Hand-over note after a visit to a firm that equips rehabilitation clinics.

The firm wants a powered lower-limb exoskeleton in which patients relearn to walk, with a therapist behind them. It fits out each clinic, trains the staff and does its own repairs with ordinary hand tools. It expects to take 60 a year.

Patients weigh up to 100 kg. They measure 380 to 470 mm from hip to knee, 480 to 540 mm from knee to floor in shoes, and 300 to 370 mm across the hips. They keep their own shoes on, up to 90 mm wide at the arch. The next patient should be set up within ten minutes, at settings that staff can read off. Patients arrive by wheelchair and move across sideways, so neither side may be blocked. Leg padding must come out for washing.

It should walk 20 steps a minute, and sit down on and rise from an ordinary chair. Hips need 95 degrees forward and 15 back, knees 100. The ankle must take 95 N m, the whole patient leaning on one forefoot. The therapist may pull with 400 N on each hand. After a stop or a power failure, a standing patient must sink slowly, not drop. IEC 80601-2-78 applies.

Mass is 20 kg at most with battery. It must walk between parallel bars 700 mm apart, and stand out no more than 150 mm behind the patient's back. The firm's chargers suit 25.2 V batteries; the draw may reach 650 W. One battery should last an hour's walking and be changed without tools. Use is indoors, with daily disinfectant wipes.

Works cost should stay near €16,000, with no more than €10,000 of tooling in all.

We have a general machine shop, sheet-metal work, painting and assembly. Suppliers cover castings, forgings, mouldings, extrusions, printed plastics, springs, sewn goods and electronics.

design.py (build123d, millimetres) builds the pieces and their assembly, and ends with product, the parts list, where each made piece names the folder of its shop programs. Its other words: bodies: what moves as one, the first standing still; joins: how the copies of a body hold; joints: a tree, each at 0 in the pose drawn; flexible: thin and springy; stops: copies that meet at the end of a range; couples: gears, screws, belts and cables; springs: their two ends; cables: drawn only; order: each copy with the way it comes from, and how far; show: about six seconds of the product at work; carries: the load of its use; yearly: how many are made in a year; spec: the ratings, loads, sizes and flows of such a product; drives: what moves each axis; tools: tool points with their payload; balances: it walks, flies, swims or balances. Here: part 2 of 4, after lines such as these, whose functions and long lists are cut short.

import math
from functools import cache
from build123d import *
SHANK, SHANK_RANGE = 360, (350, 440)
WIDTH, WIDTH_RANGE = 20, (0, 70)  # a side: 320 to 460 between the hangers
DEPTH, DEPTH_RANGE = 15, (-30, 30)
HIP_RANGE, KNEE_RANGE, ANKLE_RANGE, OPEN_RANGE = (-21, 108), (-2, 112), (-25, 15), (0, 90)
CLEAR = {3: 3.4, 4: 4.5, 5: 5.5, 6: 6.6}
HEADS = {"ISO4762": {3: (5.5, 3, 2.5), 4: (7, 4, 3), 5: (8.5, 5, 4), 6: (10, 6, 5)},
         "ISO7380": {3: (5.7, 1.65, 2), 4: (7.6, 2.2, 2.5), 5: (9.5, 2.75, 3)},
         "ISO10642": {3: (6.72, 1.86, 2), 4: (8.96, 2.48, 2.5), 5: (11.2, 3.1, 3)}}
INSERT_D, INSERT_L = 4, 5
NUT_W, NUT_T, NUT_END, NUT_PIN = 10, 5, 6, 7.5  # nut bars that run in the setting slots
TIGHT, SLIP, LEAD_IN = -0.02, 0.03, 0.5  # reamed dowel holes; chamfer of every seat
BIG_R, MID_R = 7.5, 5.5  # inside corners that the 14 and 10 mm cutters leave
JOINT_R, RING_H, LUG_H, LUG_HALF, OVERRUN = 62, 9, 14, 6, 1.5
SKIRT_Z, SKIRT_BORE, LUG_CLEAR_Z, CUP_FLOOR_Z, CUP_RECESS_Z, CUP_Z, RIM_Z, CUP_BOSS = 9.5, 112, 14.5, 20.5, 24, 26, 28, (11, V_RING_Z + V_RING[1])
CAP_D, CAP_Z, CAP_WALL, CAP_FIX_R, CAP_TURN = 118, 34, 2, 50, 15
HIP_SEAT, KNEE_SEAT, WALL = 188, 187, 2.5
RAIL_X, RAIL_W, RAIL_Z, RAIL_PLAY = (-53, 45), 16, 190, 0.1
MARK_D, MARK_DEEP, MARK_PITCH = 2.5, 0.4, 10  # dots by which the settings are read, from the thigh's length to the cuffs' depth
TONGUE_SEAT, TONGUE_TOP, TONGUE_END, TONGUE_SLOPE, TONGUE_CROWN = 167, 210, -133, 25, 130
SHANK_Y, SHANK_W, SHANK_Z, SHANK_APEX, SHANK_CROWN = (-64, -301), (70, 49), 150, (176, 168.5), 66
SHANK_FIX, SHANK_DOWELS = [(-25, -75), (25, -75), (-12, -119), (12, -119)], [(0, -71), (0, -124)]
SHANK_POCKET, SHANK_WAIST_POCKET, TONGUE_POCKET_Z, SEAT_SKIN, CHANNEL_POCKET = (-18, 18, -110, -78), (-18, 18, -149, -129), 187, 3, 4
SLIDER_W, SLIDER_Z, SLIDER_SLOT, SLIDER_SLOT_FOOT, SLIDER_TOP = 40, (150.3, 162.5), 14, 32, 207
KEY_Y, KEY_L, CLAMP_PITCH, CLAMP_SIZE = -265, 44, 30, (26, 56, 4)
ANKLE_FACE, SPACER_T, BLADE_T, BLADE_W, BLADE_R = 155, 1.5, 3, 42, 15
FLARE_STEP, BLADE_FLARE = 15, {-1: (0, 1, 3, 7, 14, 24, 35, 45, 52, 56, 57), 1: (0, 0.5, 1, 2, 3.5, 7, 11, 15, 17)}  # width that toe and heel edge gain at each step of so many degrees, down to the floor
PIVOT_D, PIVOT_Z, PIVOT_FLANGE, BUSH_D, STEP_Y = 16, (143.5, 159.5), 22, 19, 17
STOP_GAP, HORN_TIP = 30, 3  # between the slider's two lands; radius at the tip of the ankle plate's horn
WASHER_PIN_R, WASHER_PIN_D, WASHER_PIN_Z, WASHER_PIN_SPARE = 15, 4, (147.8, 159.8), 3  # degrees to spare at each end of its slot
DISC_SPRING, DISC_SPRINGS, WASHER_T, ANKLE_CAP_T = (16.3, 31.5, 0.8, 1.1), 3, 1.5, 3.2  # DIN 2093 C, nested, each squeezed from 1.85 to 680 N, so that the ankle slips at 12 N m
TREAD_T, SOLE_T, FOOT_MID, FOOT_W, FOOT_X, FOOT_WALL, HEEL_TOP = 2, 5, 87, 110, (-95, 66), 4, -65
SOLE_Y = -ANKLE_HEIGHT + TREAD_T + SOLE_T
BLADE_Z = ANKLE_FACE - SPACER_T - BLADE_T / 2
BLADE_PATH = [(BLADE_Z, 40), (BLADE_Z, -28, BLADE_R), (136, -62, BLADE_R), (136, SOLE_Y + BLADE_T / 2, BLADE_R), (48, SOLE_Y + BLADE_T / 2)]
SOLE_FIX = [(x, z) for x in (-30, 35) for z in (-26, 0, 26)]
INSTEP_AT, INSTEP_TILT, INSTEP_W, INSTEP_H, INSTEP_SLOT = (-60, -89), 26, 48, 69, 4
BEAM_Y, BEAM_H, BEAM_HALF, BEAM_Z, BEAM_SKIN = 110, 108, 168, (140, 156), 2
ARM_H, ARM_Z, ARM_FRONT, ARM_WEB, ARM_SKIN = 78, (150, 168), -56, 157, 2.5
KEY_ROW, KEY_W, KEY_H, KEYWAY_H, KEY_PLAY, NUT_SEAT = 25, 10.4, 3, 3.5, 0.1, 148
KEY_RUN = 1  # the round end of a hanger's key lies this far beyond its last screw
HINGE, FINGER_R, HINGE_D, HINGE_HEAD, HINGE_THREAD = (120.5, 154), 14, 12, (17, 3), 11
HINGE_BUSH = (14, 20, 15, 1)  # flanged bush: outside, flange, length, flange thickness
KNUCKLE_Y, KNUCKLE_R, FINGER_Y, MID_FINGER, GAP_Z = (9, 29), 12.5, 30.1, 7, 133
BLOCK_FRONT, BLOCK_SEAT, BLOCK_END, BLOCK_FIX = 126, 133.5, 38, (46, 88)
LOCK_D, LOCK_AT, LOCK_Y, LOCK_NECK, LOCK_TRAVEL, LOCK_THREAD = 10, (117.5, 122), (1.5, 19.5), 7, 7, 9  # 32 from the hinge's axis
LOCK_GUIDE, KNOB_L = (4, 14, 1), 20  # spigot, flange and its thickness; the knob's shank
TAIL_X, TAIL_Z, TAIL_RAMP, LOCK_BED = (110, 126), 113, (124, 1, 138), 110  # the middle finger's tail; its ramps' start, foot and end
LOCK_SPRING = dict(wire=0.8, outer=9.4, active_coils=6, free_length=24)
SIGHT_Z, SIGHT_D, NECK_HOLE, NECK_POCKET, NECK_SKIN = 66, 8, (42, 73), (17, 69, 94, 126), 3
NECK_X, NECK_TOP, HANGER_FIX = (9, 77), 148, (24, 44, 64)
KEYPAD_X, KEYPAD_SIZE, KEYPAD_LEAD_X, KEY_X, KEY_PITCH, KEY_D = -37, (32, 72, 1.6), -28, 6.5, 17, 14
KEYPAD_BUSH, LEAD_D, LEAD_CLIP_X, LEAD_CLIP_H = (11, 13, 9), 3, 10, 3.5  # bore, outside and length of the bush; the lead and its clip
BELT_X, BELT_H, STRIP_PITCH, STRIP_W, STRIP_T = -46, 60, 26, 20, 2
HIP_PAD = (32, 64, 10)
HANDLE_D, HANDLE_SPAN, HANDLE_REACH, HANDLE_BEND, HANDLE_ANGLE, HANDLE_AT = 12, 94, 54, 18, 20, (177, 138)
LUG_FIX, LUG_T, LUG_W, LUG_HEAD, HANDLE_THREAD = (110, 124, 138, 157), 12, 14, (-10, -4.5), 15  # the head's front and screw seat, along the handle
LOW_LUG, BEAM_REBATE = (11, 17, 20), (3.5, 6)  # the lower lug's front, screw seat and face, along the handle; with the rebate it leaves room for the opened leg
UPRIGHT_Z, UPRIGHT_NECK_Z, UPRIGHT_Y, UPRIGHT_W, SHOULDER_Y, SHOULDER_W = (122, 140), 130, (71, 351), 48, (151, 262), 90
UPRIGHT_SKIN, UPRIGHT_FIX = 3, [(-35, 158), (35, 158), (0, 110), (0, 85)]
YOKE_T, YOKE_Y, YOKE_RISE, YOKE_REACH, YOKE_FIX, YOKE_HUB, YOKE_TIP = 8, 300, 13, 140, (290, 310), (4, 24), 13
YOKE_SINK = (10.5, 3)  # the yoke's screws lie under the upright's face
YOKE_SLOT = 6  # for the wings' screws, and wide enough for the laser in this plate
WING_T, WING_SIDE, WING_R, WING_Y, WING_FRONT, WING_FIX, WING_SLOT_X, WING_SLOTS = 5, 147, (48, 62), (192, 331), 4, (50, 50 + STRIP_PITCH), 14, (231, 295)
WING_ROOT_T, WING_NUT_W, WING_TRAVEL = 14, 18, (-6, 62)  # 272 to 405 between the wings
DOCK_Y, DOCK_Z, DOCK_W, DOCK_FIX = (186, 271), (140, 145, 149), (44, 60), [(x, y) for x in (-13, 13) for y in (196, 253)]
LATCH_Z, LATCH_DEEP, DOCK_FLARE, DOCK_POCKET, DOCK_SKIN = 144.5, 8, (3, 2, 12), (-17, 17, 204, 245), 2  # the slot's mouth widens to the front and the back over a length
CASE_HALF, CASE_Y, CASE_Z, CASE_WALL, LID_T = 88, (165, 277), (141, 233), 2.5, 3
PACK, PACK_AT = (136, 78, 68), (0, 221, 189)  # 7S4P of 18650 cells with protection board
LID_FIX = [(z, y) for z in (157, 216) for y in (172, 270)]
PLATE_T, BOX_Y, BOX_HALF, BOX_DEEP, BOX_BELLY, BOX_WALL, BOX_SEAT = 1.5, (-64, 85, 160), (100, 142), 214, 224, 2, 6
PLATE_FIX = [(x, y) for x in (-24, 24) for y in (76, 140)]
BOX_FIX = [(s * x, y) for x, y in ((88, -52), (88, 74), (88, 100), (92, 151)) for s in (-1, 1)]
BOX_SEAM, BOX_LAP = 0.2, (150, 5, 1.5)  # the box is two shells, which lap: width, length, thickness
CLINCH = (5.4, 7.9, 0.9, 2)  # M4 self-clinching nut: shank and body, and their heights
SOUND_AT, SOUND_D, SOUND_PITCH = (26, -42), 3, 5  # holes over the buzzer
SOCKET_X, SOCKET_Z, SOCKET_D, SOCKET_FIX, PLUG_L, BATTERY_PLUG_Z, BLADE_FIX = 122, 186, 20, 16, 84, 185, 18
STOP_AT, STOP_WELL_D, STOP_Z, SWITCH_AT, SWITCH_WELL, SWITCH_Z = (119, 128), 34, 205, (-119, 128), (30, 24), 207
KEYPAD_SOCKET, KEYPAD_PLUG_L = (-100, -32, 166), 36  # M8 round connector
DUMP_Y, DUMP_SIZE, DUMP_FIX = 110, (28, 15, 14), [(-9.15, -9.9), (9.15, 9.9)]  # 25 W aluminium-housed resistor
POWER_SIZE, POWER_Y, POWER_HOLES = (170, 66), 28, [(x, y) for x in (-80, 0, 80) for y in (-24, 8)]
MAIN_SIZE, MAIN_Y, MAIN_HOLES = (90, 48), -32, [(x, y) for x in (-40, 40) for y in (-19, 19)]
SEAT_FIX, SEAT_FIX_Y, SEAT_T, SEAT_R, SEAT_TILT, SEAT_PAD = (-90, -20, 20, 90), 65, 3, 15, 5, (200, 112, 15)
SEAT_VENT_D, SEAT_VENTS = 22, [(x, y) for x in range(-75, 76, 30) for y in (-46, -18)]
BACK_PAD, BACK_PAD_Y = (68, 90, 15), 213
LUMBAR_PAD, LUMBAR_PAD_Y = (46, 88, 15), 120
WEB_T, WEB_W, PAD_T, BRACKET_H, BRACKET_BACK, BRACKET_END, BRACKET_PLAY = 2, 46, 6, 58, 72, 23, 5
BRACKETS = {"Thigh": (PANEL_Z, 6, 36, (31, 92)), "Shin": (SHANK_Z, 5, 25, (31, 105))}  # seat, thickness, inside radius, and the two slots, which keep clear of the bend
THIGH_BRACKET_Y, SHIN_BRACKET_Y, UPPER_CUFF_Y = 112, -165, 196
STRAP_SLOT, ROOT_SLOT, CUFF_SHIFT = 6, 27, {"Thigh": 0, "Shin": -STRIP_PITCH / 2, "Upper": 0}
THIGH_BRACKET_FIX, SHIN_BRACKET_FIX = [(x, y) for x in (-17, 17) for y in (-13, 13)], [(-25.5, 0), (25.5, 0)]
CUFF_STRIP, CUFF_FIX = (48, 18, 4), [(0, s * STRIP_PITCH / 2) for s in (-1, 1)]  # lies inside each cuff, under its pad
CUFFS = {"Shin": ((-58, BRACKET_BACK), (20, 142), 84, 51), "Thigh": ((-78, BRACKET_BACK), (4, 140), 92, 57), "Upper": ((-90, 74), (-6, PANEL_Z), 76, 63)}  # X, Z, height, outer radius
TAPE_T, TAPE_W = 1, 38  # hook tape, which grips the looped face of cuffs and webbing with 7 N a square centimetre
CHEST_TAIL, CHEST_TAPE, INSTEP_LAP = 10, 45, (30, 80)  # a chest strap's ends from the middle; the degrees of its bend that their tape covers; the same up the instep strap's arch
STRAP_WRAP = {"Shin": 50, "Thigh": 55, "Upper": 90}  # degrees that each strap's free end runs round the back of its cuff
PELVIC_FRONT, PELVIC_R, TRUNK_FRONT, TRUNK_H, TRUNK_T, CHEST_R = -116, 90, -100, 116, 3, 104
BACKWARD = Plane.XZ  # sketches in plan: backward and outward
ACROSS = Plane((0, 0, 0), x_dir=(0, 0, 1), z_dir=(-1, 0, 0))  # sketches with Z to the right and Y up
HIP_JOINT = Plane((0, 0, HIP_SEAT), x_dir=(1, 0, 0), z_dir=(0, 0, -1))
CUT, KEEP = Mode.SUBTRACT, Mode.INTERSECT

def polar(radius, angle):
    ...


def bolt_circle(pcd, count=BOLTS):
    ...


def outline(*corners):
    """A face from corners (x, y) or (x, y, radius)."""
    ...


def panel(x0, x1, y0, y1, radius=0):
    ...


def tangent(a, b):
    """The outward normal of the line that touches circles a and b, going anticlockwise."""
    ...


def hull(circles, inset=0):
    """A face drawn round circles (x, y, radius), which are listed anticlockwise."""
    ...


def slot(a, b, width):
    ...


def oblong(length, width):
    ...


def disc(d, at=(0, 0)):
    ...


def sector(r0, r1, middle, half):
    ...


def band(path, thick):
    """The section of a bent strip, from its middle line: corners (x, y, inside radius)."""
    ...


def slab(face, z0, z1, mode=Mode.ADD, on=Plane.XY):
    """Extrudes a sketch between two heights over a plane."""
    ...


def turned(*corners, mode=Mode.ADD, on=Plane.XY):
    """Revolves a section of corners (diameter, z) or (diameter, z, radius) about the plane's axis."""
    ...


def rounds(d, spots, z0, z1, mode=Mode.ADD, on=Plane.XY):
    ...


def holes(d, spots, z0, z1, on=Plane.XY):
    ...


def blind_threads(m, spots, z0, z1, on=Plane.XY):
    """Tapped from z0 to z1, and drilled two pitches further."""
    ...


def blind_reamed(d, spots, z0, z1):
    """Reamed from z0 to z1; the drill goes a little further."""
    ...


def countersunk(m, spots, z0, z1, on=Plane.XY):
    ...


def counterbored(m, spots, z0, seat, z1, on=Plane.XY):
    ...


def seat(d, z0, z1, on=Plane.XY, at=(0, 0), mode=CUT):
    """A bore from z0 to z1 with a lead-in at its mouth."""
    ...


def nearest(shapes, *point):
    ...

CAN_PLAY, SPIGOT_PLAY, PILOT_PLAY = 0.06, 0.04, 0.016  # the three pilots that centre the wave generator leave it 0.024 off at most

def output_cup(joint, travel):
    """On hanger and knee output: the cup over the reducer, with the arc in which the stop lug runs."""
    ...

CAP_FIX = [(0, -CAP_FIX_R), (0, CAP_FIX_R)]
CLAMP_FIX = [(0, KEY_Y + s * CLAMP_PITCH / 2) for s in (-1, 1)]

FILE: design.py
@cache
def make_shank_body():
    """Tapered and crowned outside; the slider runs in the channel on the wearer's side."""
    (top, end), (wide, narrow), channel = SHANK_Y, SHANK_W, SLIDER_W / 2 + RAIL_PLAY
    tilt = math.degrees(math.atan2(SHANK_APEX[0] - SHANK_APEX[1], top - end))
    with BuildPart() as part:
        slab(outline((wide / 2, top, 10), (-wide / 2, top, 10), (-narrow / 2, end + 7, 8), (0, end - 1, 30), (narrow / 2, end + 7, 8)), SHANK_Z, SHANK_APEX[0] + 1)
        rounds(2 * SHANK_CROWN, [(0, -SHANK_CROWN)], -20, 280, KEEP, Plane(Pos(0, top, SHANK_APEX[0]) * Rot(90 + tilt, 0, 0)))
        slab(outline((TONGUE_SEAT, 0), (TONGUE_SEAT, TONGUE_END - 2), (TONGUE_SEAT + 10, TONGUE_END - 62), (TONGUE_SEAT + 20, 0)), -50, 50, CUT, ACROSS)
        slab(panel(-channel, channel, end - 20, SLIDER_TOP - SHANK_RANGE[0], BIG_R), SHANK_Z, SLIDER_Z[1], CUT)
        slab(panel(-16, 16, KEY_Y + 30, SLIDER_TOP - SHANK_RANGE[0] - 20, BIG_R), SLIDER_Z[1], SLIDER_Z[1] + CHANNEL_POCKET, CUT)
        run = (KEY_L - SLIDER_SLOT) / 2
        slab(slot((0, KEY_Y - run), (0, KEY_Y + run), SLIDER_SLOT - 0.4), SLIDER_Z[0] + 1, SLIDER_Z[1])
        blind_threads(5, CLAMP_FIX, SLIDER_Z[0] + 1, SLIDER_Z[1] + 1)
        blind_threads(5, [(x, SHIN_BRACKET_Y + y) for x, y in SHIN_BRACKET_FIX], SHANK_Z, SHANK_Z + 8.5)
        counterbored(5, SHANK_FIX, SHANK_Z, SHANK_Z + 5.5, TONGUE_SEAT)
        holes(5 + SLIP, SHANK_DOWELS, SHANK_Z, TONGUE_SEAT)
        for pocket in (SHANK_POCKET, SHANK_WAIST_POCKET):
            slab(panel(*pocket, BIG_R), SHANK_Z, TONGUE_SEAT - SEAT_SKIN, CUT)
    return part.part


WASHER_PIN = [(0, -WASHER_PIN_R)]
ANKLE_MID, ANKLE_SWING = sum(ANKLE_RANGE) / 2, (ANKLE_RANGE[1] - ANKLE_RANGE[0]) / 2
HORN_L = (STOP_GAP / 2 - HORN_TIP) / math.sin(math.radians(ANKLE_SWING))  # so tapered that a flank lies flat on a land at each end of the swing


@cache
def make_shank_slider():
    """Slotted for the shank's length; the two lands over the pivot stop the ankle plate's horn."""
    half, (inner, outer) = SLIDER_W / 2, SLIDER_Z
    recess = [(SLIDER_W, -SLIDER_W, 0), (SLIDER_W, STEP_Y, 0), (STOP_GAP / 2, STEP_Y, 1.5), (STOP_GAP / 2, round(HORN_L + HORN_TIP + 1), MID_R)]
    with BuildPart() as part:
        with BuildSketch(Plane.XY.offset(inner)):
            add(outline((-half, -half, half), (half, -half, half), (half, SLIDER_TOP, 8), (-half, SLIDER_TOP, 8)))
            add(slot((0, SLIDER_SLOT_FOOT + SLIDER_SLOT / 2), (0, SHANK_RANGE[1] + KEY_Y + (KEY_L - SLIDER_SLOT) / 2 - 0.2), SLIDER_SLOT), mode=CUT)
        extrude(amount=outer - inner)
        slab(outline(*recess, *[(-x, y, r) for x, y, r in recess[::-1]]), inner, ANKLE_FACE, CUT)
        seat(PIVOT_FLANGE, ANKLE_FACE, PIVOT_Z[1])
        holes(CLEAR[5], [(0, 0)], PIVOT_Z[1], outer)
        blind_reamed(WASHER_PIN_D + TIGHT, WASHER_PIN, ANKLE_FACE, WASHER_PIN_Z[1])
        holes(MARK_D, [((half + SLIDER_SLOT / 2) / 2, length + SHANK_Y[1]) for length in range(SHANK_RANGE[0] - MARK_PITCH, SHANK_RANGE[1], MARK_PITCH)], outer, outer - MARK_DEEP)
    return part.part


@cache
def make_slider_clamp():
    with BuildPart() as part:
        with BuildSketch():
            RectangleRounded(*CLAMP_SIZE[:2], 8)
            with GridLocations(0, CLAMP_PITCH, 1, 2):
                Circle(CLEAR[5] / 2, mode=CUT)
        extrude(amount=CLAMP_SIZE[2])
    return part.part


# ---- Ankle and foot
@cache
def make_ankle_pin():
    """Its flange is drawn into the slider, and takes the tilt of the 3.6 kN that the stop puts on the pivot."""
    d, flange, (z0, z1), face = PIVOT_D - SPIGOT_PLAY, PIVOT_FLANGE - PILOT_PLAY, PIVOT_Z, ANKLE_FACE + 0.2
    with BuildPart() as part:
        turned((5, z0), (d - 0.8, z0), (d, z0 + 0.4), (d, face), (flange, face), (flange, z1 - 0.4), (flange - 0.8, z1), (5, z1))
    return part.part


@cache
def make_ankle_bush():
    half = BLADE_T / 2 - 0.05
    with BuildPart() as part:
        rounds(BUSH_D + 0.03, [(0, 0)], -half, half)
        holes(PIVOT_D, [(0, 0)], -half, half)
    return part.part


def keyed_washer(thick):
    """A hardened dowel in the slider keeps it from turning, so that the ankle plate is what slips."""
    with BuildPart() as part:
        with BuildSketch():
            Circle(SLIDER_W / 2)
            Circle(PIVOT_D / 2 + 0.15, mode=CUT)
            with Locations(*WASHER_PIN):
                Circle(WASHER_PIN_D / 2 + 0.15, mode=CUT)
        extrude(amount=thick)
    return part.part


@cache
def make_ankle_spacer():
    return keyed_washer(SPACER_T)


@cache
def make_pressure_washer():
    return keyed_washer(WASHER_T)


@cache
def make_ankle_cap():
    """Seats on the pin's end, and so squeezes the disc springs by a fixed amount."""
    face = BLADE_Z - BLADE_T / 2 - SPACER_T - WASHER_T - DISC_SPRING[3] - (DISC_SPRINGS - 1) * DISC_SPRING[2]
    back = PIVOT_Z[0] - ANKLE_CAP_T - 0.3
    with BuildPart() as part:
        turned((0, face), (SLIDER_W, face), (SLIDER_W, back + 1.5), (SLIDER_W - 3, back), (0, back))
        holes(PIVOT_D + 0.1, [(0, 0)], face, PIVOT_Z[0])
        countersunk(5, [(0, 0)], back, face)
    return part.part


def flare_start(side):
    """Degrees of the lowest bend at which an edge begins to widen; less than 0 lies up the wall."""
    return 90 - FLARE_STEP * (len(BLADE_FLARE[side]) - 1)


FLARE_R = BLADE_R + BLADE_T / 2
FLARE_CENTRE = Vector(0, BLADE_PATH[3][1] + FLARE_R, BLADE_PATH[3][0] - FLARE_R)


def up_wall(angle):
    return math.radians(max(0, -angle)) * FLARE_R


def beside_flare(side):
    """What is cut from one edge of the ankle plate, where it widens down the wall and through the bend into its floor."""
    sections = []
    for k, gain in enumerate(BLADE_FLARE[side]):
        angle = flare_start(side) + k * FLARE_STEP
        (across, down), near = polar(1, max(angle, 0)), side * (BLADE_W / 2 + gain)
        corners = ((near, -BLADE_T), (side * 100, -BLADE_T), (side * 100, BLADE_T), (near, BLADE_T))
        sections.append(Wire.make_polygon([FLARE_CENTRE + Vector(0, -down, across) * (FLARE_R + out) + Vector(x, up_wall(angle), 0) for x, out in corners]))
    return Solid.make_loft(sections)


@cache
def make_ankle_plate():
    """Spring plate: pivot eye with the horn that meets the slider's lands, crank, and the floor on which the shoe stands.
    Behind the tray's wing the bend runs on to the toe as a flange, which keeps the stress under 600 MPa at 95 N m."""
    half, far, flat, foot = BLADE_W / 2, BLADE_PATH[4][0], FLARE_CENTRE.Z, FLARE_CENTRE.Y
    toe, heel = (side * (half + gains[-1]) for side, gains in BLADE_FLARE.items())
    edge, starts = flat - 2.5, [foot + up_wall(flare_start(side)) for side in BLADE_FLARE]
    middle, swing = 270 + ANKLE_MID, ANKLE_SWING + WASHER_PIN_SPARE
    with BuildSketch() as scrap:
        add(outline((-100, starts[0]), (0, starts[0]), (0, starts[1]), (100, starts[1]), (100, 60), (-100, 60)))
        add([panel(-half, half, foot, 0), disc(BLADE_W), hull([(0, 0, STOP_GAP / 2), (*polar(HORN_L, 90 + ANKLE_MID), HORN_TIP)])], mode=CUT)
        fillet([nearest(scrap.vertices(), *polar(half, 90 + ANKLE_MID + s * 25)) for s in (-1, 1)], 4)
    with BuildPart() as part:
        slab(band(BLADE_PATH, BLADE_T), -90, 90, on=ACROSS)
        slab(outline((toe, far, 6), (54, far, 36), (54, edge, 6), (heel + 5, edge, 6), (heel, flat), (heel, 170), (toe, 170)), -60, 120, KEEP, BACKWARD)
        slab(scrap.face(), flat, 160, CUT)
        add([beside_flare(side) for side in BLADE_FLARE], mode=CUT)
        holes(BUSH_D, [(0, 0)], 140, 160)
        slab(sector(WASHER_PIN_R - WASHER_PIN_D / 2 - 0.4, WASHER_PIN_R + WASHER_PIN_D / 2 + 0.4, middle, swing), 140, 160, CUT)
        holes(WASHER_PIN_D + 0.8, [polar(WASHER_PIN_R, middle + s * swing) for s in (-1, 1)], 140, 160)
        countersunk(3, [(x, FOOT_MID + z) for x, z in SOLE_FIX], -SOLE_Y - BLADE_T, -SOLE_Y, BACKWARD)
    return part.part


def sole(inset=0):
    half, heel = FOOT_W / 2 - inset, FOOT_X[1] - inset
    return outline((FOOT_X[0], -half, 3), (-24, -half, 60), (heel, 6 - half, 46 - inset), (heel, half - 6, 46 - inset), (-24, half, 60), (FOOT_X[0], half, 3))


INSTEP = Plane(Pos(*INSTEP_AT) * Rot(0, 0, INSTEP_TILT) * ACROSS.location)


@cache
def make_foot_tray():
    """Heel cup with its window, and two wings with slots for the instep strap."""
    floor, gap = SOLE_Y - SOLE_T, BLADE_W / 2 + 5
    with BuildPart() as part:
        slab(sole(), -HEEL_TOP, -floor, on=BACKWARD)
        slab(sole(FOOT_WALL), -HEEL_TOP, -SOLE_Y, CUT, BACKWARD)
        slab(panel(FOOT_X[0] - 1, -60, FOOT_WALL - FOOT_W / 2, FOOT_W / 2 - FOOT_WALL), -HEEL_TOP, -SOLE_Y, CUT, BACKWARD)
        slab(outline((FOOT_X[0] - 1, -96), (-gap - 3, -62, 8), (-gap, SOLE_Y), (gap + 2, SOLE_Y), (gap + 6, -100, 3), (58, -99, 7), (58, -83, 7), (gap, -75, 4), (gap, HEEL_TOP, 4),
                     (gap + 8, HEEL_TOP), (gap + 8, -50), (FOOT_X[0] - 1, -50)), -FOOT_W, FOOT_W, CUT)
        run = INSTEP_W / 2
        slab(Pos(*INSTEP_AT) * Rot(0, 0, INSTEP_TILT) * slot((-run, 0), (run, 0), INSTEP_SLOT), -FOOT_W, FOOT_W, CUT)
        holes(INSERT_D, SOLE_FIX, -SOLE_Y, -floor, BACKWARD)
    return part.part


@cache
def make_tread():
    with BuildPart() as part:
        with BuildSketch():
            add(sole())
        extrude(amount=TREAD_T)
    return part.part


# ---- Pelvis
KEY_ROWS = (-KEY_ROW, KEY_ROW)
HANGER_SPOTS = [(x, BEAM_Y + y) for x in HANGER_FIX for y in KEY_ROWS]
BELT_FIX = [(BELT_X, s * STRIP_PITCH / 2) for s in (-1, 1)]
BLOCK_FACE = HINGE[0] - KNUCKLE_R
ALONG_ARM = Plane((0, 0, 0), x_dir=(0, 0, -1), z_dir=(1, 0, 0))  # sketches seen from behind: inward to the right, Y up


@cache
def make_hanger():
    """The hip's output cup, with the neck that is clamped to the pelvis arm."""
    (front, rear), knee_of_neck = NECK_X, BEAM_Y - ARM_H / 2
    touch = polar(JOINT_R, tangent((0, 0, JOINT_R), (rear, knee_of_neck, 0)))
    with BuildSketch() as neck:
        Circle(JOINT_R)
        add(outline((front, 0), touch, (rear, knee_of_neck, 60), (rear, NECK_TOP, 18), (front, NECK_TOP, 18)))
        fillet(nearest(neck.vertices(), front, JOINT_R), 35)
    with BuildPart() as part:
        slab(neck.face(), ARM_Z[1], HIP_SEAT - SKIRT_Z)
        output_cup(HIP_JOINT, HIP_RANGE)
        holes(3, CAP_FIX, CUP_FLOOR_Z, CUP_Z, Plane(HIP_JOINT.location * Rot(0, 0, CAP_TURN)))
        for y in KEY_ROWS:
            slab(slot((HANGER_FIX[0] - KEY_RUN, BEAM_Y + y), (HANGER_FIX[-1] + KEY_RUN, BEAM_Y + y), KEY_W - KEY_PLAY), ARM_Z[1] - KEY_H, ARM_Z[1])
        blind_threads(5, HANGER_SPOTS, ARM_Z[1] - KEY_H, ARM_Z[1] + 6.3)
        slab(panel(*NECK_POCKET, BIG_R), ARM_Z[1], HIP_SEAT - SKIRT_Z - NECK_SKIN, CUT)
        holes(CLEAR[5], [NECK_HOLE], ARM_Z[1], HIP_SEAT)
    return part.part


@cache
def make_pelvis_arm():
    """Three fingers for the opening hinge, two keyways for the hanger, and a recess for the keypad. The middle finger's tail lifts the lock pin by a ramp and takes it in its eye."""
    (hx, hz), (inner, outer), half = HINGE, ARM_Z, ARM_H / 2
    heel, gusset, notch, rear, (ramp, ramp_foot, ramp_end) = BLOCK_FACE - 0.1, GAP_Z - 11, hx - 15, hx + FINGER_R, TAIL_RAMP
    with BuildSketch() as plan:
        add(outline((ARM_FRONT, inner, 2), (76, inner, 60), (heel - 6, gusset, 2), (heel, gusset, 1), (heel, hz), (hx, hz), (hx, outer), (ARM_FRONT, outer, 2)))
        with Locations(HINGE):
            Circle(FINGER_R)
        fillet(nearest(plan.vertices(), heel, hz - 6), BIG_R)
    with BuildSketch() as pocket:
        add(panel(-36, hx + 30, -FINGER_Y, FINGER_Y, BIG_R))
        add(slot((92, 0), (hx + 40, 0), 2 * MID_FINGER), mode=CUT)
    with BuildPart() as part:
        slab(plan.face(), -half, half, on=BACKWARD)
        slab(outline((ARM_FRONT, -half, 6), (hx + 20, -half), (hx + 20, half), (ARM_FRONT, half, 6)), gusset, outer, KEEP)
        slab(pocket.face(), gusset, ARM_WEB, CUT)
        slab(panel(-17, 82, -17, 17, BIG_R), ARM_WEB, outer - ARM_SKIN, CUT)
        slab(outline((heel - 6, gusset), (TAIL_X[0], TAIL_Z, 6), (TAIL_X[1], TAIL_Z, 6), (rear, gusset, 6), (rear, hz), (heel - 6, hz)), -MID_FINGER, MID_FINGER, on=BACKWARD)
        for s in (-1, 1):
            slab(outline((ramp, s * MID_FINGER), (rear, s * ramp_foot), (rear, s * MID_FINGER)), TAIL_Z, ramp_end, CUT)
            slab(panel(notch, hx + 30, *sorted((s * MID_FINGER, s * FINGER_Y)), MID_R), gusset, outer, CUT)
            y, first, last = s * KEY_ROW, HANGER_FIX[0] + DEPTH_RANGE[0], HANGER_FIX[-1] + DEPTH_RANGE[1]
            slab(slot((first - KEY_RUN, y), (last + KEY_RUN, y), KEY_W), outer - KEYWAY_H, outer, CUT)
            slab(slot((first, y), (last, y), CLEAR[5]), ARM_WEB, outer, CUT)
        blind_threads(5, BELT_FIX, inner, inner + 10)
        w, h, deep = KEYPAD_SIZE
        slab(panel(KEYPAD_X - w / 2 - 0.2, KEYPAD_X + w / 2 + 0.2, -h / 2 - 0.2, h / 2 + 0.2, 3.2), outer - deep, outer, CUT)
        holes(KEYPAD_BUSH[1] + 0.1, [(KEYPAD_LEAD_X, 0)], ARM_WEB, outer)
        holes(HINGE_D + SLIP, [HINGE], -half, half, BACKWARD)
        for s in (-1, 1):
            holes(HINGE_HEAD[0] + 0.5, [HINGE], s * half, s * (half - HINGE_HEAD[1]), BACKWARD)
        holes(LOCK_D + 0.1, [LOCK_AT], -MID_FINGER, MID_FINGER, BACKWARD)
        holes(MARK_D, [(NECK_X[0] + depth, y) for depth in range(DEPTH_RANGE[0] + MARK_PITCH, DEPTH_RANGE[1] + 1, MARK_PITCH) for y in (-12, 12)], outer, outer - MARK_DEEP)  # the depth is read at the hanger's front edge
    return part.part


@cache
def make_width_block():
    """Slides in the beam by two keys; its knuckles carry the arm, and the lock pin stands in the upper one. The width is read through the sight hole."""
    (hx, hz), back, half = HINGE, BEAM_Z[0], ARM_H / 2
    end, web = hz + KNUCKLE_R, hx + FINGER_R + 0.1
    spots = [(-z, y) for z in BLOCK_FIX for y in KEY_ROWS]
    with BuildPart() as part:
        slab(outline((back, BLOCK_END), (back, end), (BLOCK_FACE, end, KNUCKLE_R), (BLOCK_FACE, 106, 8), (BLOCK_FRONT, 98, BIG_R), (BLOCK_FRONT, BLOCK_END, 5)), -half, half, on=BACKWARD)
        for y0, y1, bed in ((-half - 20, -KNUCKLE_Y[1], GAP_Z), (-KNUCKLE_Y[0], KNUCKLE_Y[0], LOCK_BED), (KNUCKLE_Y[1], half + 20, GAP_Z)):
            slab(panel(-end - 20, -bed, y0, y1, MID_R), BLOCK_FACE, web, CUT, ALONG_ARM)
        for y in KEY_ROWS:
            slab(slot((-BLOCK_FIX[0], y), (-BLOCK_FIX[1], y), KEY_W - KEY_PLAY), back, back + KEY_H, on=ALONG_ARM)
        slab(panel(6 - GAP_Z, -BLOCK_END - 4, -17, 17, BIG_R), BLOCK_FRONT + ARM_SKIN, back, CUT, ALONG_ARM)
        counterbored(5, spots, BLOCK_FRONT, BLOCK_SEAT, back + KEY_H, ALONG_ARM)
        for s in (-1, 1):
            seat(HINGE_BUSH[0], s * KNUCKLE_Y[1], 0, BACKWARD, HINGE)
        for s in (-1, 1):
            holes(LOCK_D + 0.1, [LOCK_AT], s * KNUCKLE_Y[0], s * half, BACKWARD)
        holes(SIGHT_D, [(-SIGHT_Z, 0)], BLOCK_FRONT, back, ALONG_ARM)
    return part.part


@cache
def make_hinge_shaft():
    d, end = HINGE_D - 0.02, ARM_H / 2 - HINGE_HEAD[1]
    with BuildPart() as part:
        turned((0, ARM_H / 2), (HINGE_HEAD[0] - 1, ARM_H / 2), (HINGE_HEAD[0], ARM_H / 2 - 0.5), (HINGE_HEAD[0], end), (d, end), (d, 1.2 - end), (d - 1, 0.2 - end), (0, 0.2 - end))
        blind_threads(4, [(0, 0)], 0.2 - end, 0.2 + HINGE_THREAD - end)
    return part.part


@cache
def make_hinge_washer():
    with BuildPart() as part:
        turned((0, 0), (HINGE_HEAD[0], 0), (HINGE_HEAD[0], HINGE_HEAD[1] - 0.5), (HINGE_HEAD[0] - 1, HINGE_HEAD[1]), (0, HINGE_HEAD[1]))
        countersunk(4, [(0, 0)], HINGE_HEAD[1], 0)
    return part.part


LOCK_ROOF = ARM_H / 2 - LOCK_GUIDE[0]


@cache
def make_lock_pin(stock=0):
    """Hardened, ground and greased; it is lifted on its own axis by the knob until its neck meets the guide."""
    (z0, z1), d, top = LOCK_Y, LOCK_D + 2 * stock, LOCK_ROOF - LOCK_TRAVEL
    with BuildPart() as part:
        turned((0, z0), (LOCK_D - 1.6, z0), (d, z0 + 0.8 + stock), (d, z1 - 0.3 - stock), (LOCK_D - 0.6, z1), (LOCK_NECK, z1), (LOCK_NECK, top - 0.3), (LOCK_NECK - 0.6, top), (0, top))
        blind_threads(4, [(0, 0)], top, top - LOCK_THREAD)
    return part.part


@cache
def make_lock_guide():
    """Closes the lock's bore over the spring; the knob rests on it."""
    (_, flange, thick), d, top = LOCK_GUIDE, LOCK_D + 0.1 - SPIGOT_PLAY, ARM_H / 2
    with BuildPart() as part:
        turned((CLEAR[4], LOCK_ROOF), (d - 0.6, LOCK_ROOF), (d, LOCK_ROOF + 0.3), (d, top), (flange, top), (flange, top + thick), (CLEAR[4], top + thick))
    return part.part


@cache
def make_lock_spring():
    with BuildPart() as part:
        rounds(LOCK_SPRING["outer"], [(0, 0)], 0, LOCK_ROOF - LOCK_Y[1])
        holes(LOCK_SPRING["outer"] - 2 * LOCK_SPRING["wire"], [(0, 0)], 0, LOCK_ROOF - LOCK_Y[1])
    return part.part


LOW_LUG_FIX, TOP_LUG_FIX = ([(s * x, BEAM_Y + row * HANDLE_SPAN / 2) for s in (-1, 1) for x in LUG_FIX] for row in (-1, 1))
DUMP_SPOTS = [(x, DUMP_Y + y) for x, y in DUMP_FIX]

@cache
def make_rear_beam():
    (front, back), y0, y1 = BEAM_Z, BEAM_Y - BEAM_H / 2, BEAM_Y + BEAM_H / 2
    first, last = BLOCK_FIX[0] + WIDTH_RANGE[0], BLOCK_FIX[1] + WIDTH_RANGE[1]
    with BuildPart() as part:
        slab(panel(-BEAM_HALF, BEAM_HALF, y0, y1, 5), front, back)
        for s in (-1, 1):
            for y in (BEAM_Y + row for row in KEY_ROWS):
                slab(slot((s * first, y), (s * last, y), KEY_W), front, front + KEYWAY_H, CUT)
                slab(slot((s * first, y), (s * last, y), CLEAR[5]), front, back, CUT)
                slab(panel(*sorted((s * (first - 9), s * (last + 8.5))), y - KEY_W / 2, y + KEY_W / 2, 3.2), NUT_SEAT, back, CUT)
            for x0, x1, low, high in ((12, BEAM_HALF - 5, BEAM_Y - 16, BEAM_Y + 16), (44, 102, y1 - 20, y1 - 4), (32, 82, y0 + 4, y0 + 20)):
                slab(panel(*sorted((s * x0, s * x1)), low, high, BIG_R), front + BEAM_SKIN, back, CUT)
            slab(panel(*sorted((s * (BEAM_HALF - BEAM_REBATE[0]), s * BEAM_HALF)), y0, y1), front, front + BEAM_REBATE[1], CUT)
            holes(MARK_D, [(s * (SIGHT_Z + width), BEAM_Y) for width in range(WIDTH_RANGE[0], WIDTH_RANGE[1] + 1, MARK_PITCH)], front, front + MARK_DEEP)
        for low, high in ((BEAM_Y + 18, y1 - 4), (y0 + 4, y0 + 22)):
            slab(panel(-14, 14, low, high, BIG_R), front + BEAM_SKIN, back, CUT)
        holes(5, TOP_LUG_FIX + UPRIGHT_FIX + PLATE_FIX + [(x, SEAT_FIX_Y) for x in SEAT_FIX], front, back)
        counterbored(5, LOW_LUG_FIX, front, front + 6, back)
        blind_threads(3, DUMP_SPOTS, back, back - 7.5)
        holes(CLINCH[1] + 1.1, BOX_FIX[2:4], back, back - CLINCH[3] - 1)
    return part.part


@cache
def make_nut_bar():
    """Takes two of a width block's screws behind the beam."""
    half = (BLOCK_FIX[1] - BLOCK_FIX[0]) / 2
    with BuildPart() as part:
        slab(panel(-half - NUT_END, half + NUT_END, -NUT_W / 2, NUT_W / 2, 3), 0, NUT_T)
        holes(5, [(-half, 0), (half, 0)], 0, NUT_T)
    return part.part


HANDLE_PLANE = Plane((HANDLE_AT[0], 0, HANDLE_AT[1]), x_dir=(0, 1, 0), z_dir=(polar(1, 90 - HANDLE_ANGLE)[0], 0, polar(1, 90 - HANDLE_ANGLE)[1]))


@cache
def make_handle_lug():
    """The upper one, screwed to the beam's front; its head turns the handle outward."""
    back, (along, out) = BEAM_Z[0], (Vector(polar(1, -HANDLE_ANGLE)), Vector(polar(1, 90 - HANDLE_ANGLE)))
    at = lambda a, o: tuple(Vector(HANDLE_AT) + along * a + out * o)[:2]
    with BuildPart() as part:
        slab(outline((LUG_FIX[0] - 7, back), (LUG_FIX[0] - 7, back - LUG_T, 5), (at(2, LUG_HEAD[0])[0], back - LUG_T, 8), (*at(8, LUG_HEAD[0]), 2), (*at(8, 0), 1), at(-(back - HANDLE_AT[1]) / -along.Y, 0)),
             -LUG_W / 2, LUG_W / 2, on=BACKWARD)
        counterbored(5, [(x, 0) for x in LUG_FIX], back - LUG_T, back - LUG_T + 4, back)
        counterbored(6, [(0, 0)], -2 * LUG_T, LUG_HEAD[1], 1, HANDLE_PLANE)
    return part.part


@cache
def make_lower_lug():
    """Screwed behind the beam, with its screw sunk, so that the hanger swings past at every setting."""
    back, (along, out), (front, sunk, face) = BEAM_Z[1], (Vector(polar(1, -HANDLE_ANGLE)), Vector(polar(1, 90 - HANDLE_ANGLE))), LOW_LUG
    at = lambda a, o: tuple(Vector(HANDLE_AT) + along * a + out * o)[:2]
    with BuildPart() as part:
        slab(outline((LUG_FIX[0] - 7, back), (BEAM_HALF + 3, back, 3), (*at(-8, front), 1), (*at(8, front), 2), (*at(8, face), 1), (*at(-8, face), 3), (BEAM_HALF, back + LUG_T, 5), (LUG_FIX[0] - 7, back + LUG_T, 5)),
             -LUG_W / 2, LUG_W / 2, on=BACKWARD)
        holes(5, [(x, 0) for x in LUG_FIX], back, back + LUG_T)
        counterbored(6, [(0, 0)], front - 1, sunk, face + 1, HANDLE_PLANE)
    return part.part


@cache
def make_handle():
    half = HANDLE_SPAN / 2
    with BuildPart() as part:
        with BuildLine():
            FilletPolyline((half, 0, 0), (half, 0, HANDLE_REACH), (-half, 0, HANDLE_REACH), (-half, 0, LOW_LUG[2]), radius=HANDLE_BEND)
        with BuildSketch():
            with Locations((half, 0)):
                Circle(HANDLE_D / 2)
        sweep()
        for x, z in ((half, 0), (-half, LOW_LUG[2])):
            blind_threads(6, [(x, 0)], z, z + HANDLE_THREAD)
    return part.part


# ---- Back
@cache
def make_upright():
    (front, back), (y0, y1), (s0, s1), stem, wide = UPRIGHT_Z, UPRIGHT_Y, SHOULDER_Y, UPRIGHT_W / 2, SHOULDER_W / 2
    half = [(stem, y0, 4), (stem, s0, BIG_R), (wide, s0, 6), (wide, s1, 8), (stem, s1 + 3, BIG_R), (stem, y1, 12)]
    with BuildPart() as part:
        slab(outline(*half, *[(-x, y, r) for x, y, r in half[::-1]]), front, back)
        slab(panel(-wide, wide, s1 + 4, y1), UPRIGHT_NECK_Z, back, CUT)
        for wide_slot, to in ((CLEAR[5], back), (YOKE_SINK[0], front + YOKE_SINK[1])):
            slab(slot((0, s1 + 12), (0, y1 - 12), wide_slot), front, to, CUT)
        holes(MARK_D, [(8, YOKE_FIX[1] + height) for height in range(-MARK_PITCH, 2 * MARK_PITCH + 1, MARK_PITCH)], front, front + MARK_DEEP)  # the yoke's height is read at its upper screw
        for x0, x1, low, high in ((-wide + 4, -21, 170, s1 - 5), (21, wide - 4, 170, s1 - 5), (-17, 17, 205, 244), (-stem + 4, stem - 4, 120, 166), (-17, 17, 170, 187)):
            slab(panel(x0, x1, low, high, BIG_R), front + UPRIGHT_SKIN, back, CUT)
        counterbored(5, UPRIGHT_FIX, front, front + 8, back)
        blind_threads(4, DOCK_FIX, back, back - 9)
    return part.part


def on_yoke(reach, side=1):
    x, y = polar(reach, YOKE_RISE)
    return side * x, YOKE_Y + y


@cache
def make_yoke():
    """Is set for height in the upright's slot; the trunk wings are set for span in its own two."""
    with BuildPart() as part:
        with BuildSketch(Plane.XY.offset(UPRIGHT_NECK_Z)):
            for s in (-1, 1):
                add(hull([(0, YOKE_Y + YOKE_HUB[0], YOKE_HUB[1]), (*on_yoke(YOKE_REACH, s), YOKE_TIP)]))
            for s in (-1, 1):
                add(slot(*[on_yoke(r + travel, s) for r, travel in zip(WING_FIX, WING_TRAVEL)], YOKE_SLOT), mode=CUT)
        extrude(amount=YOKE_T)
        holes(5, [(0, y) for y in YOKE_FIX], UPRIGHT_NECK_Z, UPRIGHT_NECK_Z + YOKE_T)
        marks = [tuple(Vector(on_yoke(WING_FIX[1] + span, s)) + Vector(polar(8, 90 + s * YOKE_RISE)))[:2] for s in (-1, 1) for span in range(0, WING_TRAVEL[1], MARK_PITCH)]
        holes(MARK_D, marks, UPRIGHT_NECK_Z + YOKE_T, UPRIGHT_NECK_Z + YOKE_T - MARK_DEEP)  # the span is read at each wing's outer screw
    return part.part


@cache
def make_trunk_wing():
    """Vented shell round the ribs, with two slots for the chest straps; thick at the root, where the hips' torque bends it."""
    (low, top), back, face, inside = WING_Y, UPRIGHT_NECK_Z, UPRIGHT_NECK_Z - WING_ROOT_T, WING_SIDE - WING_T
    spots = [on_yoke(r) for r in WING_FIX]
    with BuildPart() as part:
        slab(outline((back, 32), (back, WING_SIDE, WING_R[1]), (WING_FRONT, WING_SIDE), (WING_FRONT, inside), (face, inside, WING_R[0]), (face, 32, 3)), -top, -low, on=BACKWARD)
        slab(outline((WING_FRONT, top, 8), (WING_FRONT, low, 10), (62, low, 90), (back + 7, 272), (back + 7, top)), 0, 160, KEEP)
        slab(outline((20, top + 5), (20, low), (112, low), (112, 256), (86, 274, 60), (32, 297, 12), (32, top, 14), (60, top), (60, top + 5)), -140, -90, CUT, ACROSS)
        for k in range(3):
            slab(slot((97, 314 - 30 * k), (34, 268 - 30 * k), 9) if k < 2 else slot((80, 242), (34, 208), 9), 100, 160, CUT)
        slab(outline((28, top - 10, 3), (28, 284, 3), (78, top - 10, 3)), 100, 160, CUT)
        for y in WING_SLOTS:
            slab(slot((WING_SLOT_X, y - WEB_W / 2), (WING_SLOT_X, y + WEB_W / 2), 6), 100, 160, CUT)
        slab(slot(*spots, WING_NUT_W + 0.6), -face - NUT_T, -face, CUT, ACROSS)
        holes(CLEAR[5], spots, -back, -face, ACROSS)
    return part.part


@cache
def make_wing_strip():
    """Lies flush in a trunk wing, and takes its two screws from behind the yoke."""
    with BuildPart() as part:
        slab(oblong(STRIP_PITCH + WING_NUT_W, WING_NUT_W), 0, NUT_T)
        holes(5, [(s * STRIP_PITCH / 2, 0) for s in (-1, 1)], 0, NUT_T)
    return part.part


@cache
def make_clamp_strip():
    """Spreads the load of two screws on the pelvic belt."""
    with BuildPart() as part:
        with BuildSketch():
            SlotCenterToCenter(STRIP_PITCH, STRIP_W)
            with GridLocations(STRIP_PITCH, 0, 2, 1):
                Circle(CLEAR[5] / 2, mode=CUT)
        extrude(amount=STRIP_T)
    return part.part


@cache
def make_battery_dock():
    """A T rail down which the battery slides; a thumb screw in its top end keeps it there."""
    (neck, head), (z0, z1, z2) = DOCK_W, DOCK_Z
    with BuildPart() as part:
        slab(panel(-neck / 2, neck / 2, *DOCK_Y, 3), z0, z1)
        slab(panel(-head / 2, head / 2, *DOCK_Y, 3), z1, z2)
        slab(panel(*DOCK_POCKET, BIG_R), z0, z2 - DOCK_SKIN, CUT)
        countersunk(4, DOCK_FIX, z2, z0)
        blind_threads(4, [(0, LATCH_Z)], -DOCK_Y[1], LATCH_DEEP - DOCK_Y[1], BACKWARD)
    return part.part


def case_section(inset=0, front=CASE_Z[0]):
    (y0, y1), back = CASE_Y, CASE_Z[1]
    return outline((front, y0 + inset, 4), (back - 9 - inset, y0 + inset, 12 - inset), (back - inset, y0 + 22, 20), (back - inset, y1 - 22, 20), (back - 9 - inset, y1 - inset, 12 - inset), (front, y1 - inset, 4))


@cache
def make_battery_case():
    """Open at the left end; ribs guide the cell pack, and a T slot in front, with a flared mouth, takes the dock."""
    (w, h, d), (_, py, pz), mouth, (neck, head) = PACK, PACK_AT, CASE_HALF - LID_T, DOCK_W
    end, front, (ahead, behind, run) = CASE_WALL - CASE_HALF, DOCK_Z[2] + 3, DOCK_FLARE
    low, lip, wall = CASE_Y[0], DOCK_Z[1] - 0.3, DOCK_Z[2] + 0.3
    with BuildPart() as part:
        slab(case_section(), -CASE_HALF, mouth, on=ACROSS)
        fillet(part.faces().sort_by(Axis.X)[-1].edges(), 2)
        slab(case_section(CASE_WALL, front), end, mouth, CUT, ACROSS)
        for z in (pz - 24, pz + 18):
            slab(panel(z - 1, z + 1, CASE_Y[0] + 1, CASE_Y[1] - 1), end, mouth, on=ACROSS)
        for y in (py - 22, py + 22):
            slab(panel(front - 1, CASE_Z[1] - 1, y - 1, y + 1), end, mouth, on=ACROSS)
        slab(panel(pz - d / 2 - 0.3, pz + d / 2 + 0.3, py - h / 2, py + h / 2 + 0.3), -w / 2, mouth, CUT, ACROSS)
        slab(panel(front - 1, front + behind, low + 1, low + run), -head / 2 - 3, head / 2 + 3, on=ACROSS)
        rounds(11, LID_FIX, mouth - 12, mouth, on=ACROSS)
        holes(INSERT_D, LID_FIX, mouth, mouth - 8, ACROSS)
        for s in (-1, 1):
            slab(panel(*sorted((s * (head / 2 + 3), s * (CASE_HALF - 8))), CASE_Y[0] + 6, CASE_Y[1] - 6, 4), CASE_Z[0], front - CASE_WALL, CUT)
        slab(panel(-neck / 2 - 0.3, neck / 2 + 0.3, CASE_Y[0], DOCK_Y[1]), CASE_Z[0], DOCK_Z[2], CUT)
        slab(panel(-head / 2 - 0.3, head / 2 + 0.3, CASE_Y[0], DOCK_Y[1]), lip, wall, CUT)
        slab(outline((lip - ahead, low), (wall + behind, low), (wall, low + run), (lip, low + run)), -head / 2 - 0.3, head / 2 + 0.3, CUT, ACROSS)
        rounds(12, [(0, LATCH_Z)], -CASE_Y[1], -DOCK_Y[1], on=BACKWARD)
        holes(CLEAR[4], [(0, LATCH_Z)], -CASE_Y[1], -DOCK_Y[1], BACKWARD)
        fix = [(s * BLADE_FIX, BATTERY_PLUG_Z) for s in (-1, 1)]
        rounds(9, fix, -CASE_Y[0] - 1, -CASE_Y[0] - 9, on=BACKWARD)
        holes(INSERT_D, fix, -CASE_Y[0], -CASE_Y[0] - 7.5, BACKWARD)
        slab(panel(-7.2, 7.2, BATTERY_PLUG_Z - 10.2, BATTERY_PLUG_Z + 10.2, 1), -CASE_Y[0], -CASE_Y[0] - 4, CUT, BACKWARD)
    return part.part


@cache
def make_battery_lid():
    w, (_, py, pz), mouth = PACK[0], PACK_AT, CASE_HALF - LID_T
    with BuildPart() as part:
        slab(case_section(), mouth, CASE_HALF, on=ACROSS)
        fillet(part.faces().sort_by(Axis.X)[0].edges(), 2)
        slab(panel(pz - 22, pz + 22, py - 42, py + 38, 3), CASE_HALF - 0.5, CASE_HALF, CUT, ACROSS)
        slab(panel(pz - 20, pz + 20, py - 25, py + 25, 4), w / 2, mouth, on=ACROSS)
        slab(panel(pz - 18, pz + 18, py - 23, py + 23, 2), w / 2, mouth, CUT, ACROSS)
        holes(CLEAR[3], LID_FIX, mouth, CASE_HALF, ACROSS)
    return part.part


PLATE_Z = BEAM_Z[1] + PLATE_T
STANDOFFS = [(x, POWER_Y + y) for x, y in POWER_HOLES] + [(x, MAIN_Y + y) for x, y in MAIN_HOLES]


def box_outline(inset=0):
    (y0, y1, y2), (narrow, wide) = BOX_Y, BOX_HALF
    half = [(narrow - inset, y0 + inset, 8 - inset), (narrow - inset, y1 + inset, 2 + inset), (wide - inset, y1 + inset, 6 - inset), (wide - inset, y2 - inset, 8 - inset)]
    return outline(*half, *[(-x, y, r) for x, y, r in half[::-1]])


@cache
def make_back_plate():
    with BuildPart() as part:
        slab(box_outline(), BEAM_Z[1], PLATE_Z)
        holes(CLEAR[5], PLATE_FIX, BEAM_Z[1], PLATE_Z)
        holes(CLINCH[0], BOX_FIX, BEAM_Z[1], PLATE_Z)
        holes(CLEAR[3], DUMP_SPOTS, BEAM_Z[1], PLATE_Z)
        holes(4.2, STANDOFFS, BEAM_Z[1], PLATE_Z)
    return part.part


@cache
def box_body(inset):
    """The control box: a wide head that carries the leg sockets, and a belly that tapers downward."""
    (y0, _, y2), half = BOX_Y, BOX_HALF[0] - inset
    with BuildPart() as belly:
        slab(outline((PLATE_Z, y0 + inset), (BOX_DEEP - inset, y0 + inset), (BOX_BELLY - inset, y2 - 22 - inset), (PLATE_Z, y2 - 22 - inset)), -half, half, on=ACROSS)
        fillet([e for e in belly.edges() if e.center().Z > PLATE_Z + 1], 8 - inset)
    with BuildPart() as part:
        slab(panel(inset - BOX_HALF[1], BOX_HALF[1] - inset, BOX_Y[1] + inset, y2 - inset), PLATE_Z, BOX_DEEP - inset)
        fillet([e for e in part.edges() if e.center().Z > PLATE_Z + 1], 7 - inset)
        add(belly.part)
    return part.part


def box_shell(y0, y1, spots):
    """The box's wall between two heights, with a well for each screw."""
    with BuildPart() as part:
        add(box_body(0))
        add(box_body(BOX_WALL), mode=CUT)
        rounds(13, spots, PLATE_Z, BOX_BELLY)
        add(box_body(0), mode=KEEP)
        slab(panel(-BOX_HALF[1], BOX_HALF[1], y0, y1), PLATE_Z, BOX_BELLY, KEEP)
        holes(CLEAR[4], spots, PLATE_Z, BOX_BELLY)
        holes(9, spots, PLATE_Z + BOX_SEAT, BOX_BELLY)
    return part.part


@cache
def make_control_box():
    """The belly, over the two boards; its lap tucks under the socket housing."""
    seam, (wide, long, thick) = BOX_Y[1] - BOX_SEAM, BOX_LAP
    with BuildPart() as lap:
        slab(panel(-wide / 2, wide / 2, seam, seam + long), BOX_DEEP - 10, BOX_BELLY)
        add(box_body(BOX_WALL + BOX_SEAM), mode=KEEP)
        slab(panel(-wide / 2, wide / 2, seam - long, seam), BOX_DEEP - 10, BOX_BELLY)
        add(box_body(1), mode=KEEP)
        add(box_body(BOX_WALL + BOX_SEAM + thick), mode=CUT)
    with BuildPart() as part:
        add([box_shell(BOX_Y[0], seam, BOX_FIX[:4]), lap.part])
        holes(SOUND_D, [(SOUND_AT[0] + x, SOUND_AT[1] + y) for x, y in [(0, 0), *bolt_circle(2 * SOUND_PITCH, 6), *bolt_circle(4 * SOUND_PITCH, 12)]], BOX_DEEP - 10, BOX_BELLY)
        holes(8.3, [KEYPAD_SOCKET[:0:-1]], BOX_HALF[0] - BOX_WALL, BOX_HALF[0], ACROSS)
    return part.part


@cache
def make_socket_housing():
    """The head of the control box: leg sockets below, the battery's blades on top, and main switch and stop button behind, each in a well against knocks."""
    under, top = -BOX_Y[1], -BOX_Y[2]
    sockets = [(s * SOCKET_X, SOCKET_Z) for s in (-1, 1)]
    socket_fix = [(x, z + s * SOCKET_FIX) for x, z in sockets for s in (-1, 1)]
    blade_fix = [(0, BATTERY_PLUG_Z + s * BLADE_FIX) for s in (-1, 1)]
    with BuildPart() as part:
        add(box_shell(BOX_Y[1], BOX_Y[2], BOX_FIX[4:]))
        rounds(9, socket_fix, under - 1, under - 9, on=BACKWARD)
        holes(INSERT_D, socket_fix, under, under - 7.5, BACKWARD)
        holes(SOCKET_D + 0.4, sockets, under, under - 9, BACKWARD)
        rounds(9, blade_fix, top + 1, top + 9, on=BACKWARD)
        holes(INSERT_D, blade_fix, top, top + 7.5, BACKWARD)
        slab(panel(-5.2, 5.2, BATTERY_PLUG_Z - 10.2, BATTERY_PLUG_Z + 10.2, 1), top, top + 4, CUT, BACKWARD)
        rounds(STOP_WELL_D + 2 * BOX_WALL, [STOP_AT], STOP_Z - BOX_WALL, BOX_DEEP - 1.5)
        holes(STOP_WELL_D, [STOP_AT], STOP_Z, BOX_DEEP)
        holes(16.3, [STOP_AT], STOP_Z - BOX_WALL, STOP_Z)
        w, h = (v / 2 for v in SWITCH_WELL)
        slab(Pos(*SWITCH_AT) * panel(-w - BOX_WALL, w + BOX_WALL, -h - BOX_WALL, h + BOX_WALL, 5), SWITCH_Z - BOX_WALL, BOX_DEEP - 1.5)
        slab(Pos(*SWITCH_AT) * panel(-w, w, -h, h, 3), SWITCH_Z, BOX_DEEP, CUT)
        slab(Pos(*SWITCH_AT) * panel(-9.6, 9.6, -6.45, 6.45), SWITCH_Z - BOX_WALL, SWITCH_Z, CUT)
    return part.part


SEAT_KNEE = BEAM_Y - BEAM_H / 2 - 7
SEAT_SLOPE = Pos(0, SEAT_KNEE, BEAM_Z[0] - SEAT_T / 2) * Rot(-SEAT_TILT, 0, 0)
SEAT_PATH = [(BEAM_Z[0] - SEAT_T / 2, SEAT_FIX_Y + 5.5), (BEAM_Z[0] - SEAT_T / 2, SEAT_KNEE, SEAT_R),
             (BEAM_Z[0] - SEAT_T / 2 + (SEAT_KNEE - BOX_Y[0]) * math.tan(math.radians(SEAT_TILT)), BOX_Y[0])]


@cache
def make_seat_plate():
    with BuildPart() as part:
        slab(band(SEAT_PATH, SEAT_T), 2 - SEAT_PAD[0] / 2, SEAT_PAD[0] / 2 - 2, on=ACROSS)
        holes(CLEAR[5], [(x, SEAT_FIX_Y) for x in SEAT_FIX], BEAM_Z[0] - SEAT_T, BEAM_Z[0])
        holes(SEAT_VENT_D, [(x, y - SEAT_KNEE) for x, y in SEAT_VENTS], -SEAT_T, SEAT_T, Plane(SEAT_SLOPE))
    return part.part


def pad(size, heads=()):
    with BuildPart() as part:
        with BuildSketch():
            RectangleRounded(*size[:2], 8)
            for at in heads:
                add(disc(HEADS["ISO7380"][5][0] + 1, at), mode=CUT)
        extrude(amount=size[2])
    return part.part


@cache
def make_seat_pad():
    return pad(SEAT_PAD)


@cache
def make_back_pad():
    return pad(BACK_PAD)


@cache
def make_lumbar_pad():
    return pad(LUMBAR_PAD)


@cache
def make_hip_pad():
    """Covers the pelvic belt's clamp strip; the two screws lie deep in its holes."""
    return pad(HIP_PAD, [(0, y) for _, y in BELT_FIX])


# ---- Cuffs, belts and straps
def bracket_path(name):
    face, thick, radius, _ = BRACKETS[name]
    return [(-38, face - thick / 2), (BRACKET_BACK + thick / 2, face - thick / 2, radius), (BRACKET_BACK + thick / 2, BRACKET_END)]


def cuff_seat(name):
    """Where a cuff lies against its bracket or the rail, with Z into the cuff."""
    (front, back), (inner, outer), *_ = CUFFS[name]
    if name in BRACKETS:
        return Plane((back, 0, (inner + outer) / 2), x_dir=(0, 0, 1), z_dir=(-1, 0, 0))
    return Plane(((front + back) / 2, 0, outer), x_dir=(-1, 0, 0), z_dir=(0, 0, -1))


def bracket(name, spots, m, nose):
    """Curves behind the limb; slots set the cuff's depth, and two more take a second strap. The one at the root is short and round-ended."""
    half, path, (face, thick, _, slots) = BRACKET_H / 2, bracket_path(name), BRACKETS[name]
    with BuildPart() as part:
        slab(band(path, thick), -half, half, on=BACKWARD)
        slab(outline((path[0][0], -nose, 9), (20, -half, 40), (90, -half), (90, half), (20, half, 40), (path[0][0], nose, 9)), 0, 160, KEEP)
        slab(outline((BRACKET_END, -half, 5), (170, -half), (170, half), (BRACKET_END, half, 5)), -90, 50, KEEP, ACROSS)
        for x, y in spots:
            slab(slot((x - BRACKET_PLAY, y), (x + BRACKET_PLAY, y), CLEAR[m]), 130, 160, CUT)
        holes(MARK_D, [(spots[0][0] + shift, y) for shift in (-BRACKET_PLAY, 0, BRACKET_PLAY) for y in (-7, 7)], face - thick, face - thick + MARK_DEEP)  # the cuff's depth is read at the front screws
        for z, tall in zip(slots, (WEB_W, ROOT_SLOT)):
            slab(slot((z, (STRAP_SLOT - tall) / 2), (z, (tall - STRAP_SLOT) / 2), STRAP_SLOT), -90, -60, CUT, ACROSS)
        holes(4, CUFF_FIX, 0, -thick, cuff_seat(name))
    return part.part


@cache
def make_thigh_bracket():
    return bracket("Thigh", THIGH_BRACKET_FIX, 4, 20)


@cache
def make_shin_bracket():
    return bracket("Shin", SHIN_BRACKET_FIX, 5, 11)


@cache
def make_cuff_strip():
    """Screws a cuff to its bracket or the rail from inside, so that no seam or tape holds it to the frame."""
    long, wide, thick = CUFF_STRIP
    with BuildPart() as part:
        with BuildSketch():
            SlotOverall(long, wide, rotation=90)
        extrude(amount=thick)
        countersunk(4, CUFF_FIX, thick, 0)
    return part.part


def cuff_path(name, under, thick):
    """One layer of a cuff, so far under its outside; it opens in front, and its pad lies over the cuff strip."""
    (front, back), (inner, outer), _, radius = CUFFS[name]
    mid, over = under + thick / 2, cuff_seat(name).z_dir * (CUFF_STRIP[2] if under else 0)
    x0, x1, z0, z1, r, seam = front + mid, back - mid + over.X, inner + mid, outer - mid + over.Z, radius - under - thick, (inner + outer) / 2
    return [(x0, seam + 0.5), (x0, z1, r), (x1, z1, r), (x1, z0, r), (x0, z0, r), (x0, seam - 0.5)]


def strap_path(name, over, thick):
    """Box-stitched on outside the cuff's seam, with its hook tape, it runs round the inside of the limb to the back; a thick limb draws it forward along the cuff.
    On the shin, 110 of lap left on a thick calf holds 385 N, against 333 N at the knee's peak torque."""
    (front, back), (inner, outer), _, radius = CUFFS[name]
    x0, z0, wrap, mid, inside = front - over - thick / 2, inner - over - thick / 2, STRAP_WRAP[name], radius + over + thick / 2, radius + over
    tip = Vector(front + radius, outer - radius) + Vector(polar(mid, 125))
    run = mid * math.tan(math.radians(wrap / 2))
    corner = Vector(back - radius + run, z0)
    tail = corner + Vector(polar(run + 2, wrap))
    return [tuple(tail)[:2], (corner.X, z0, inside), (x0, z0, inside), (x0, tip.Y - (tip.X - x0) * math.tan(math.radians(35)), inside), tuple(tip + Vector(polar(2, 35)))[:2]]


def round_arc(centre, inside, thick, start, end, run_in=1, run_out=1):
    """The middle line of a strip that lies round an arc from one angle to another, and runs straight on at both ends."""
    mid, way = inside + thick / 2, math.copysign(90, end - start)
    at = lambda radius, angle, on=0: tuple(Vector(centre) + Vector(polar(radius, angle)) + Vector(polar(on, angle + way)))[:2]
    return [at(mid, start, -run_in), (*at(mid / polar(1, (end - start) / 2)[0], (start + end) / 2), inside), at(mid, end, run_out)]


def touch(spot, centre, radius, way):
    """The angle at which a line from a spot meets a circle, going on round it anticlockwise (1) or clockwise (-1)."""
    return math.degrees(math.atan2(spot[1] - centre[1], spot[0] - centre[0]) + way * math.acos(radius / math.dist(spot[:2], centre)))


def folded_back(fold, centre, inside, end, run_out=1):
    """A strap's end, from its last fold anticlockwise round an arc of the strap itself."""
    return round_arc(centre, inside, WEB_T, touch(fold, centre, inside + WEB_T / 2, 1), end, run_out=run_out)[1:]


def pelvic_path(layer):
    """From the arm's inner face round the belly nearly to the other arm, so that the halves still lap by 240 at the widest setting. layer: -1 outside, 1 inside."""
    inner, bend, shift = ARM_Z[0] - WEB_T / 2, ARM_FRONT - 8, layer * WEB_T / 2
    slant = math.atan2(inner - 90, bend - PELVIC_FRONT)
    start, side = bend + shift / math.sin(slant), 90 - shift * math.tan(math.pi / 4 - slant / 2)
    front, radius, end = PELVIC_FRONT + shift, PELVIC_R - shift, polar(60, math.degrees(slant))
    return [(BELT_X + STRIP_W / 2, inner), (start, inner, 15), (front, side, radius), (front, -2 * WIDTH - side, radius), (front + end[0], -2 * WIDTH - side - end[1])]


CHEST_SIDE = WING_SIDE - WING_T - WEB_T / 2
CHEST_FRONT = TRUNK_FRONT - (TRUNK_T + WEB_T) / 2
CHEST_CENTRE, CHEST_FOLD = (CHEST_FRONT + CHEST_R + WEB_T / 2, CHEST_SIDE - CHEST_R - WEB_T / 2), (WING_FRONT - 2, WING_SIDE + 1.5, WEB_T)
# Each end goes out through a wing's slot and folds back to the front; at the widest span it still laps by 110, which holds 290 N against the 106 N of the hips' peak torque
CHEST_HALF = [*folded_back(CHEST_FOLD, CHEST_CENTRE, CHEST_R + WEB_T + TAPE_T, 180, CHEST_CENTRE[1] - CHEST_TAIL)[::-1], CHEST_FOLD,
              (WING_SLOT_X, WING_SIDE + 1.5, WEB_T), (WING_SLOT_X, CHEST_SIDE, WEB_T), (CHEST_FRONT, CHEST_SIDE, CHEST_R)]
TRUNK_SIDE = CHEST_SIDE - (WEB_T + TRUNK_T) / 2
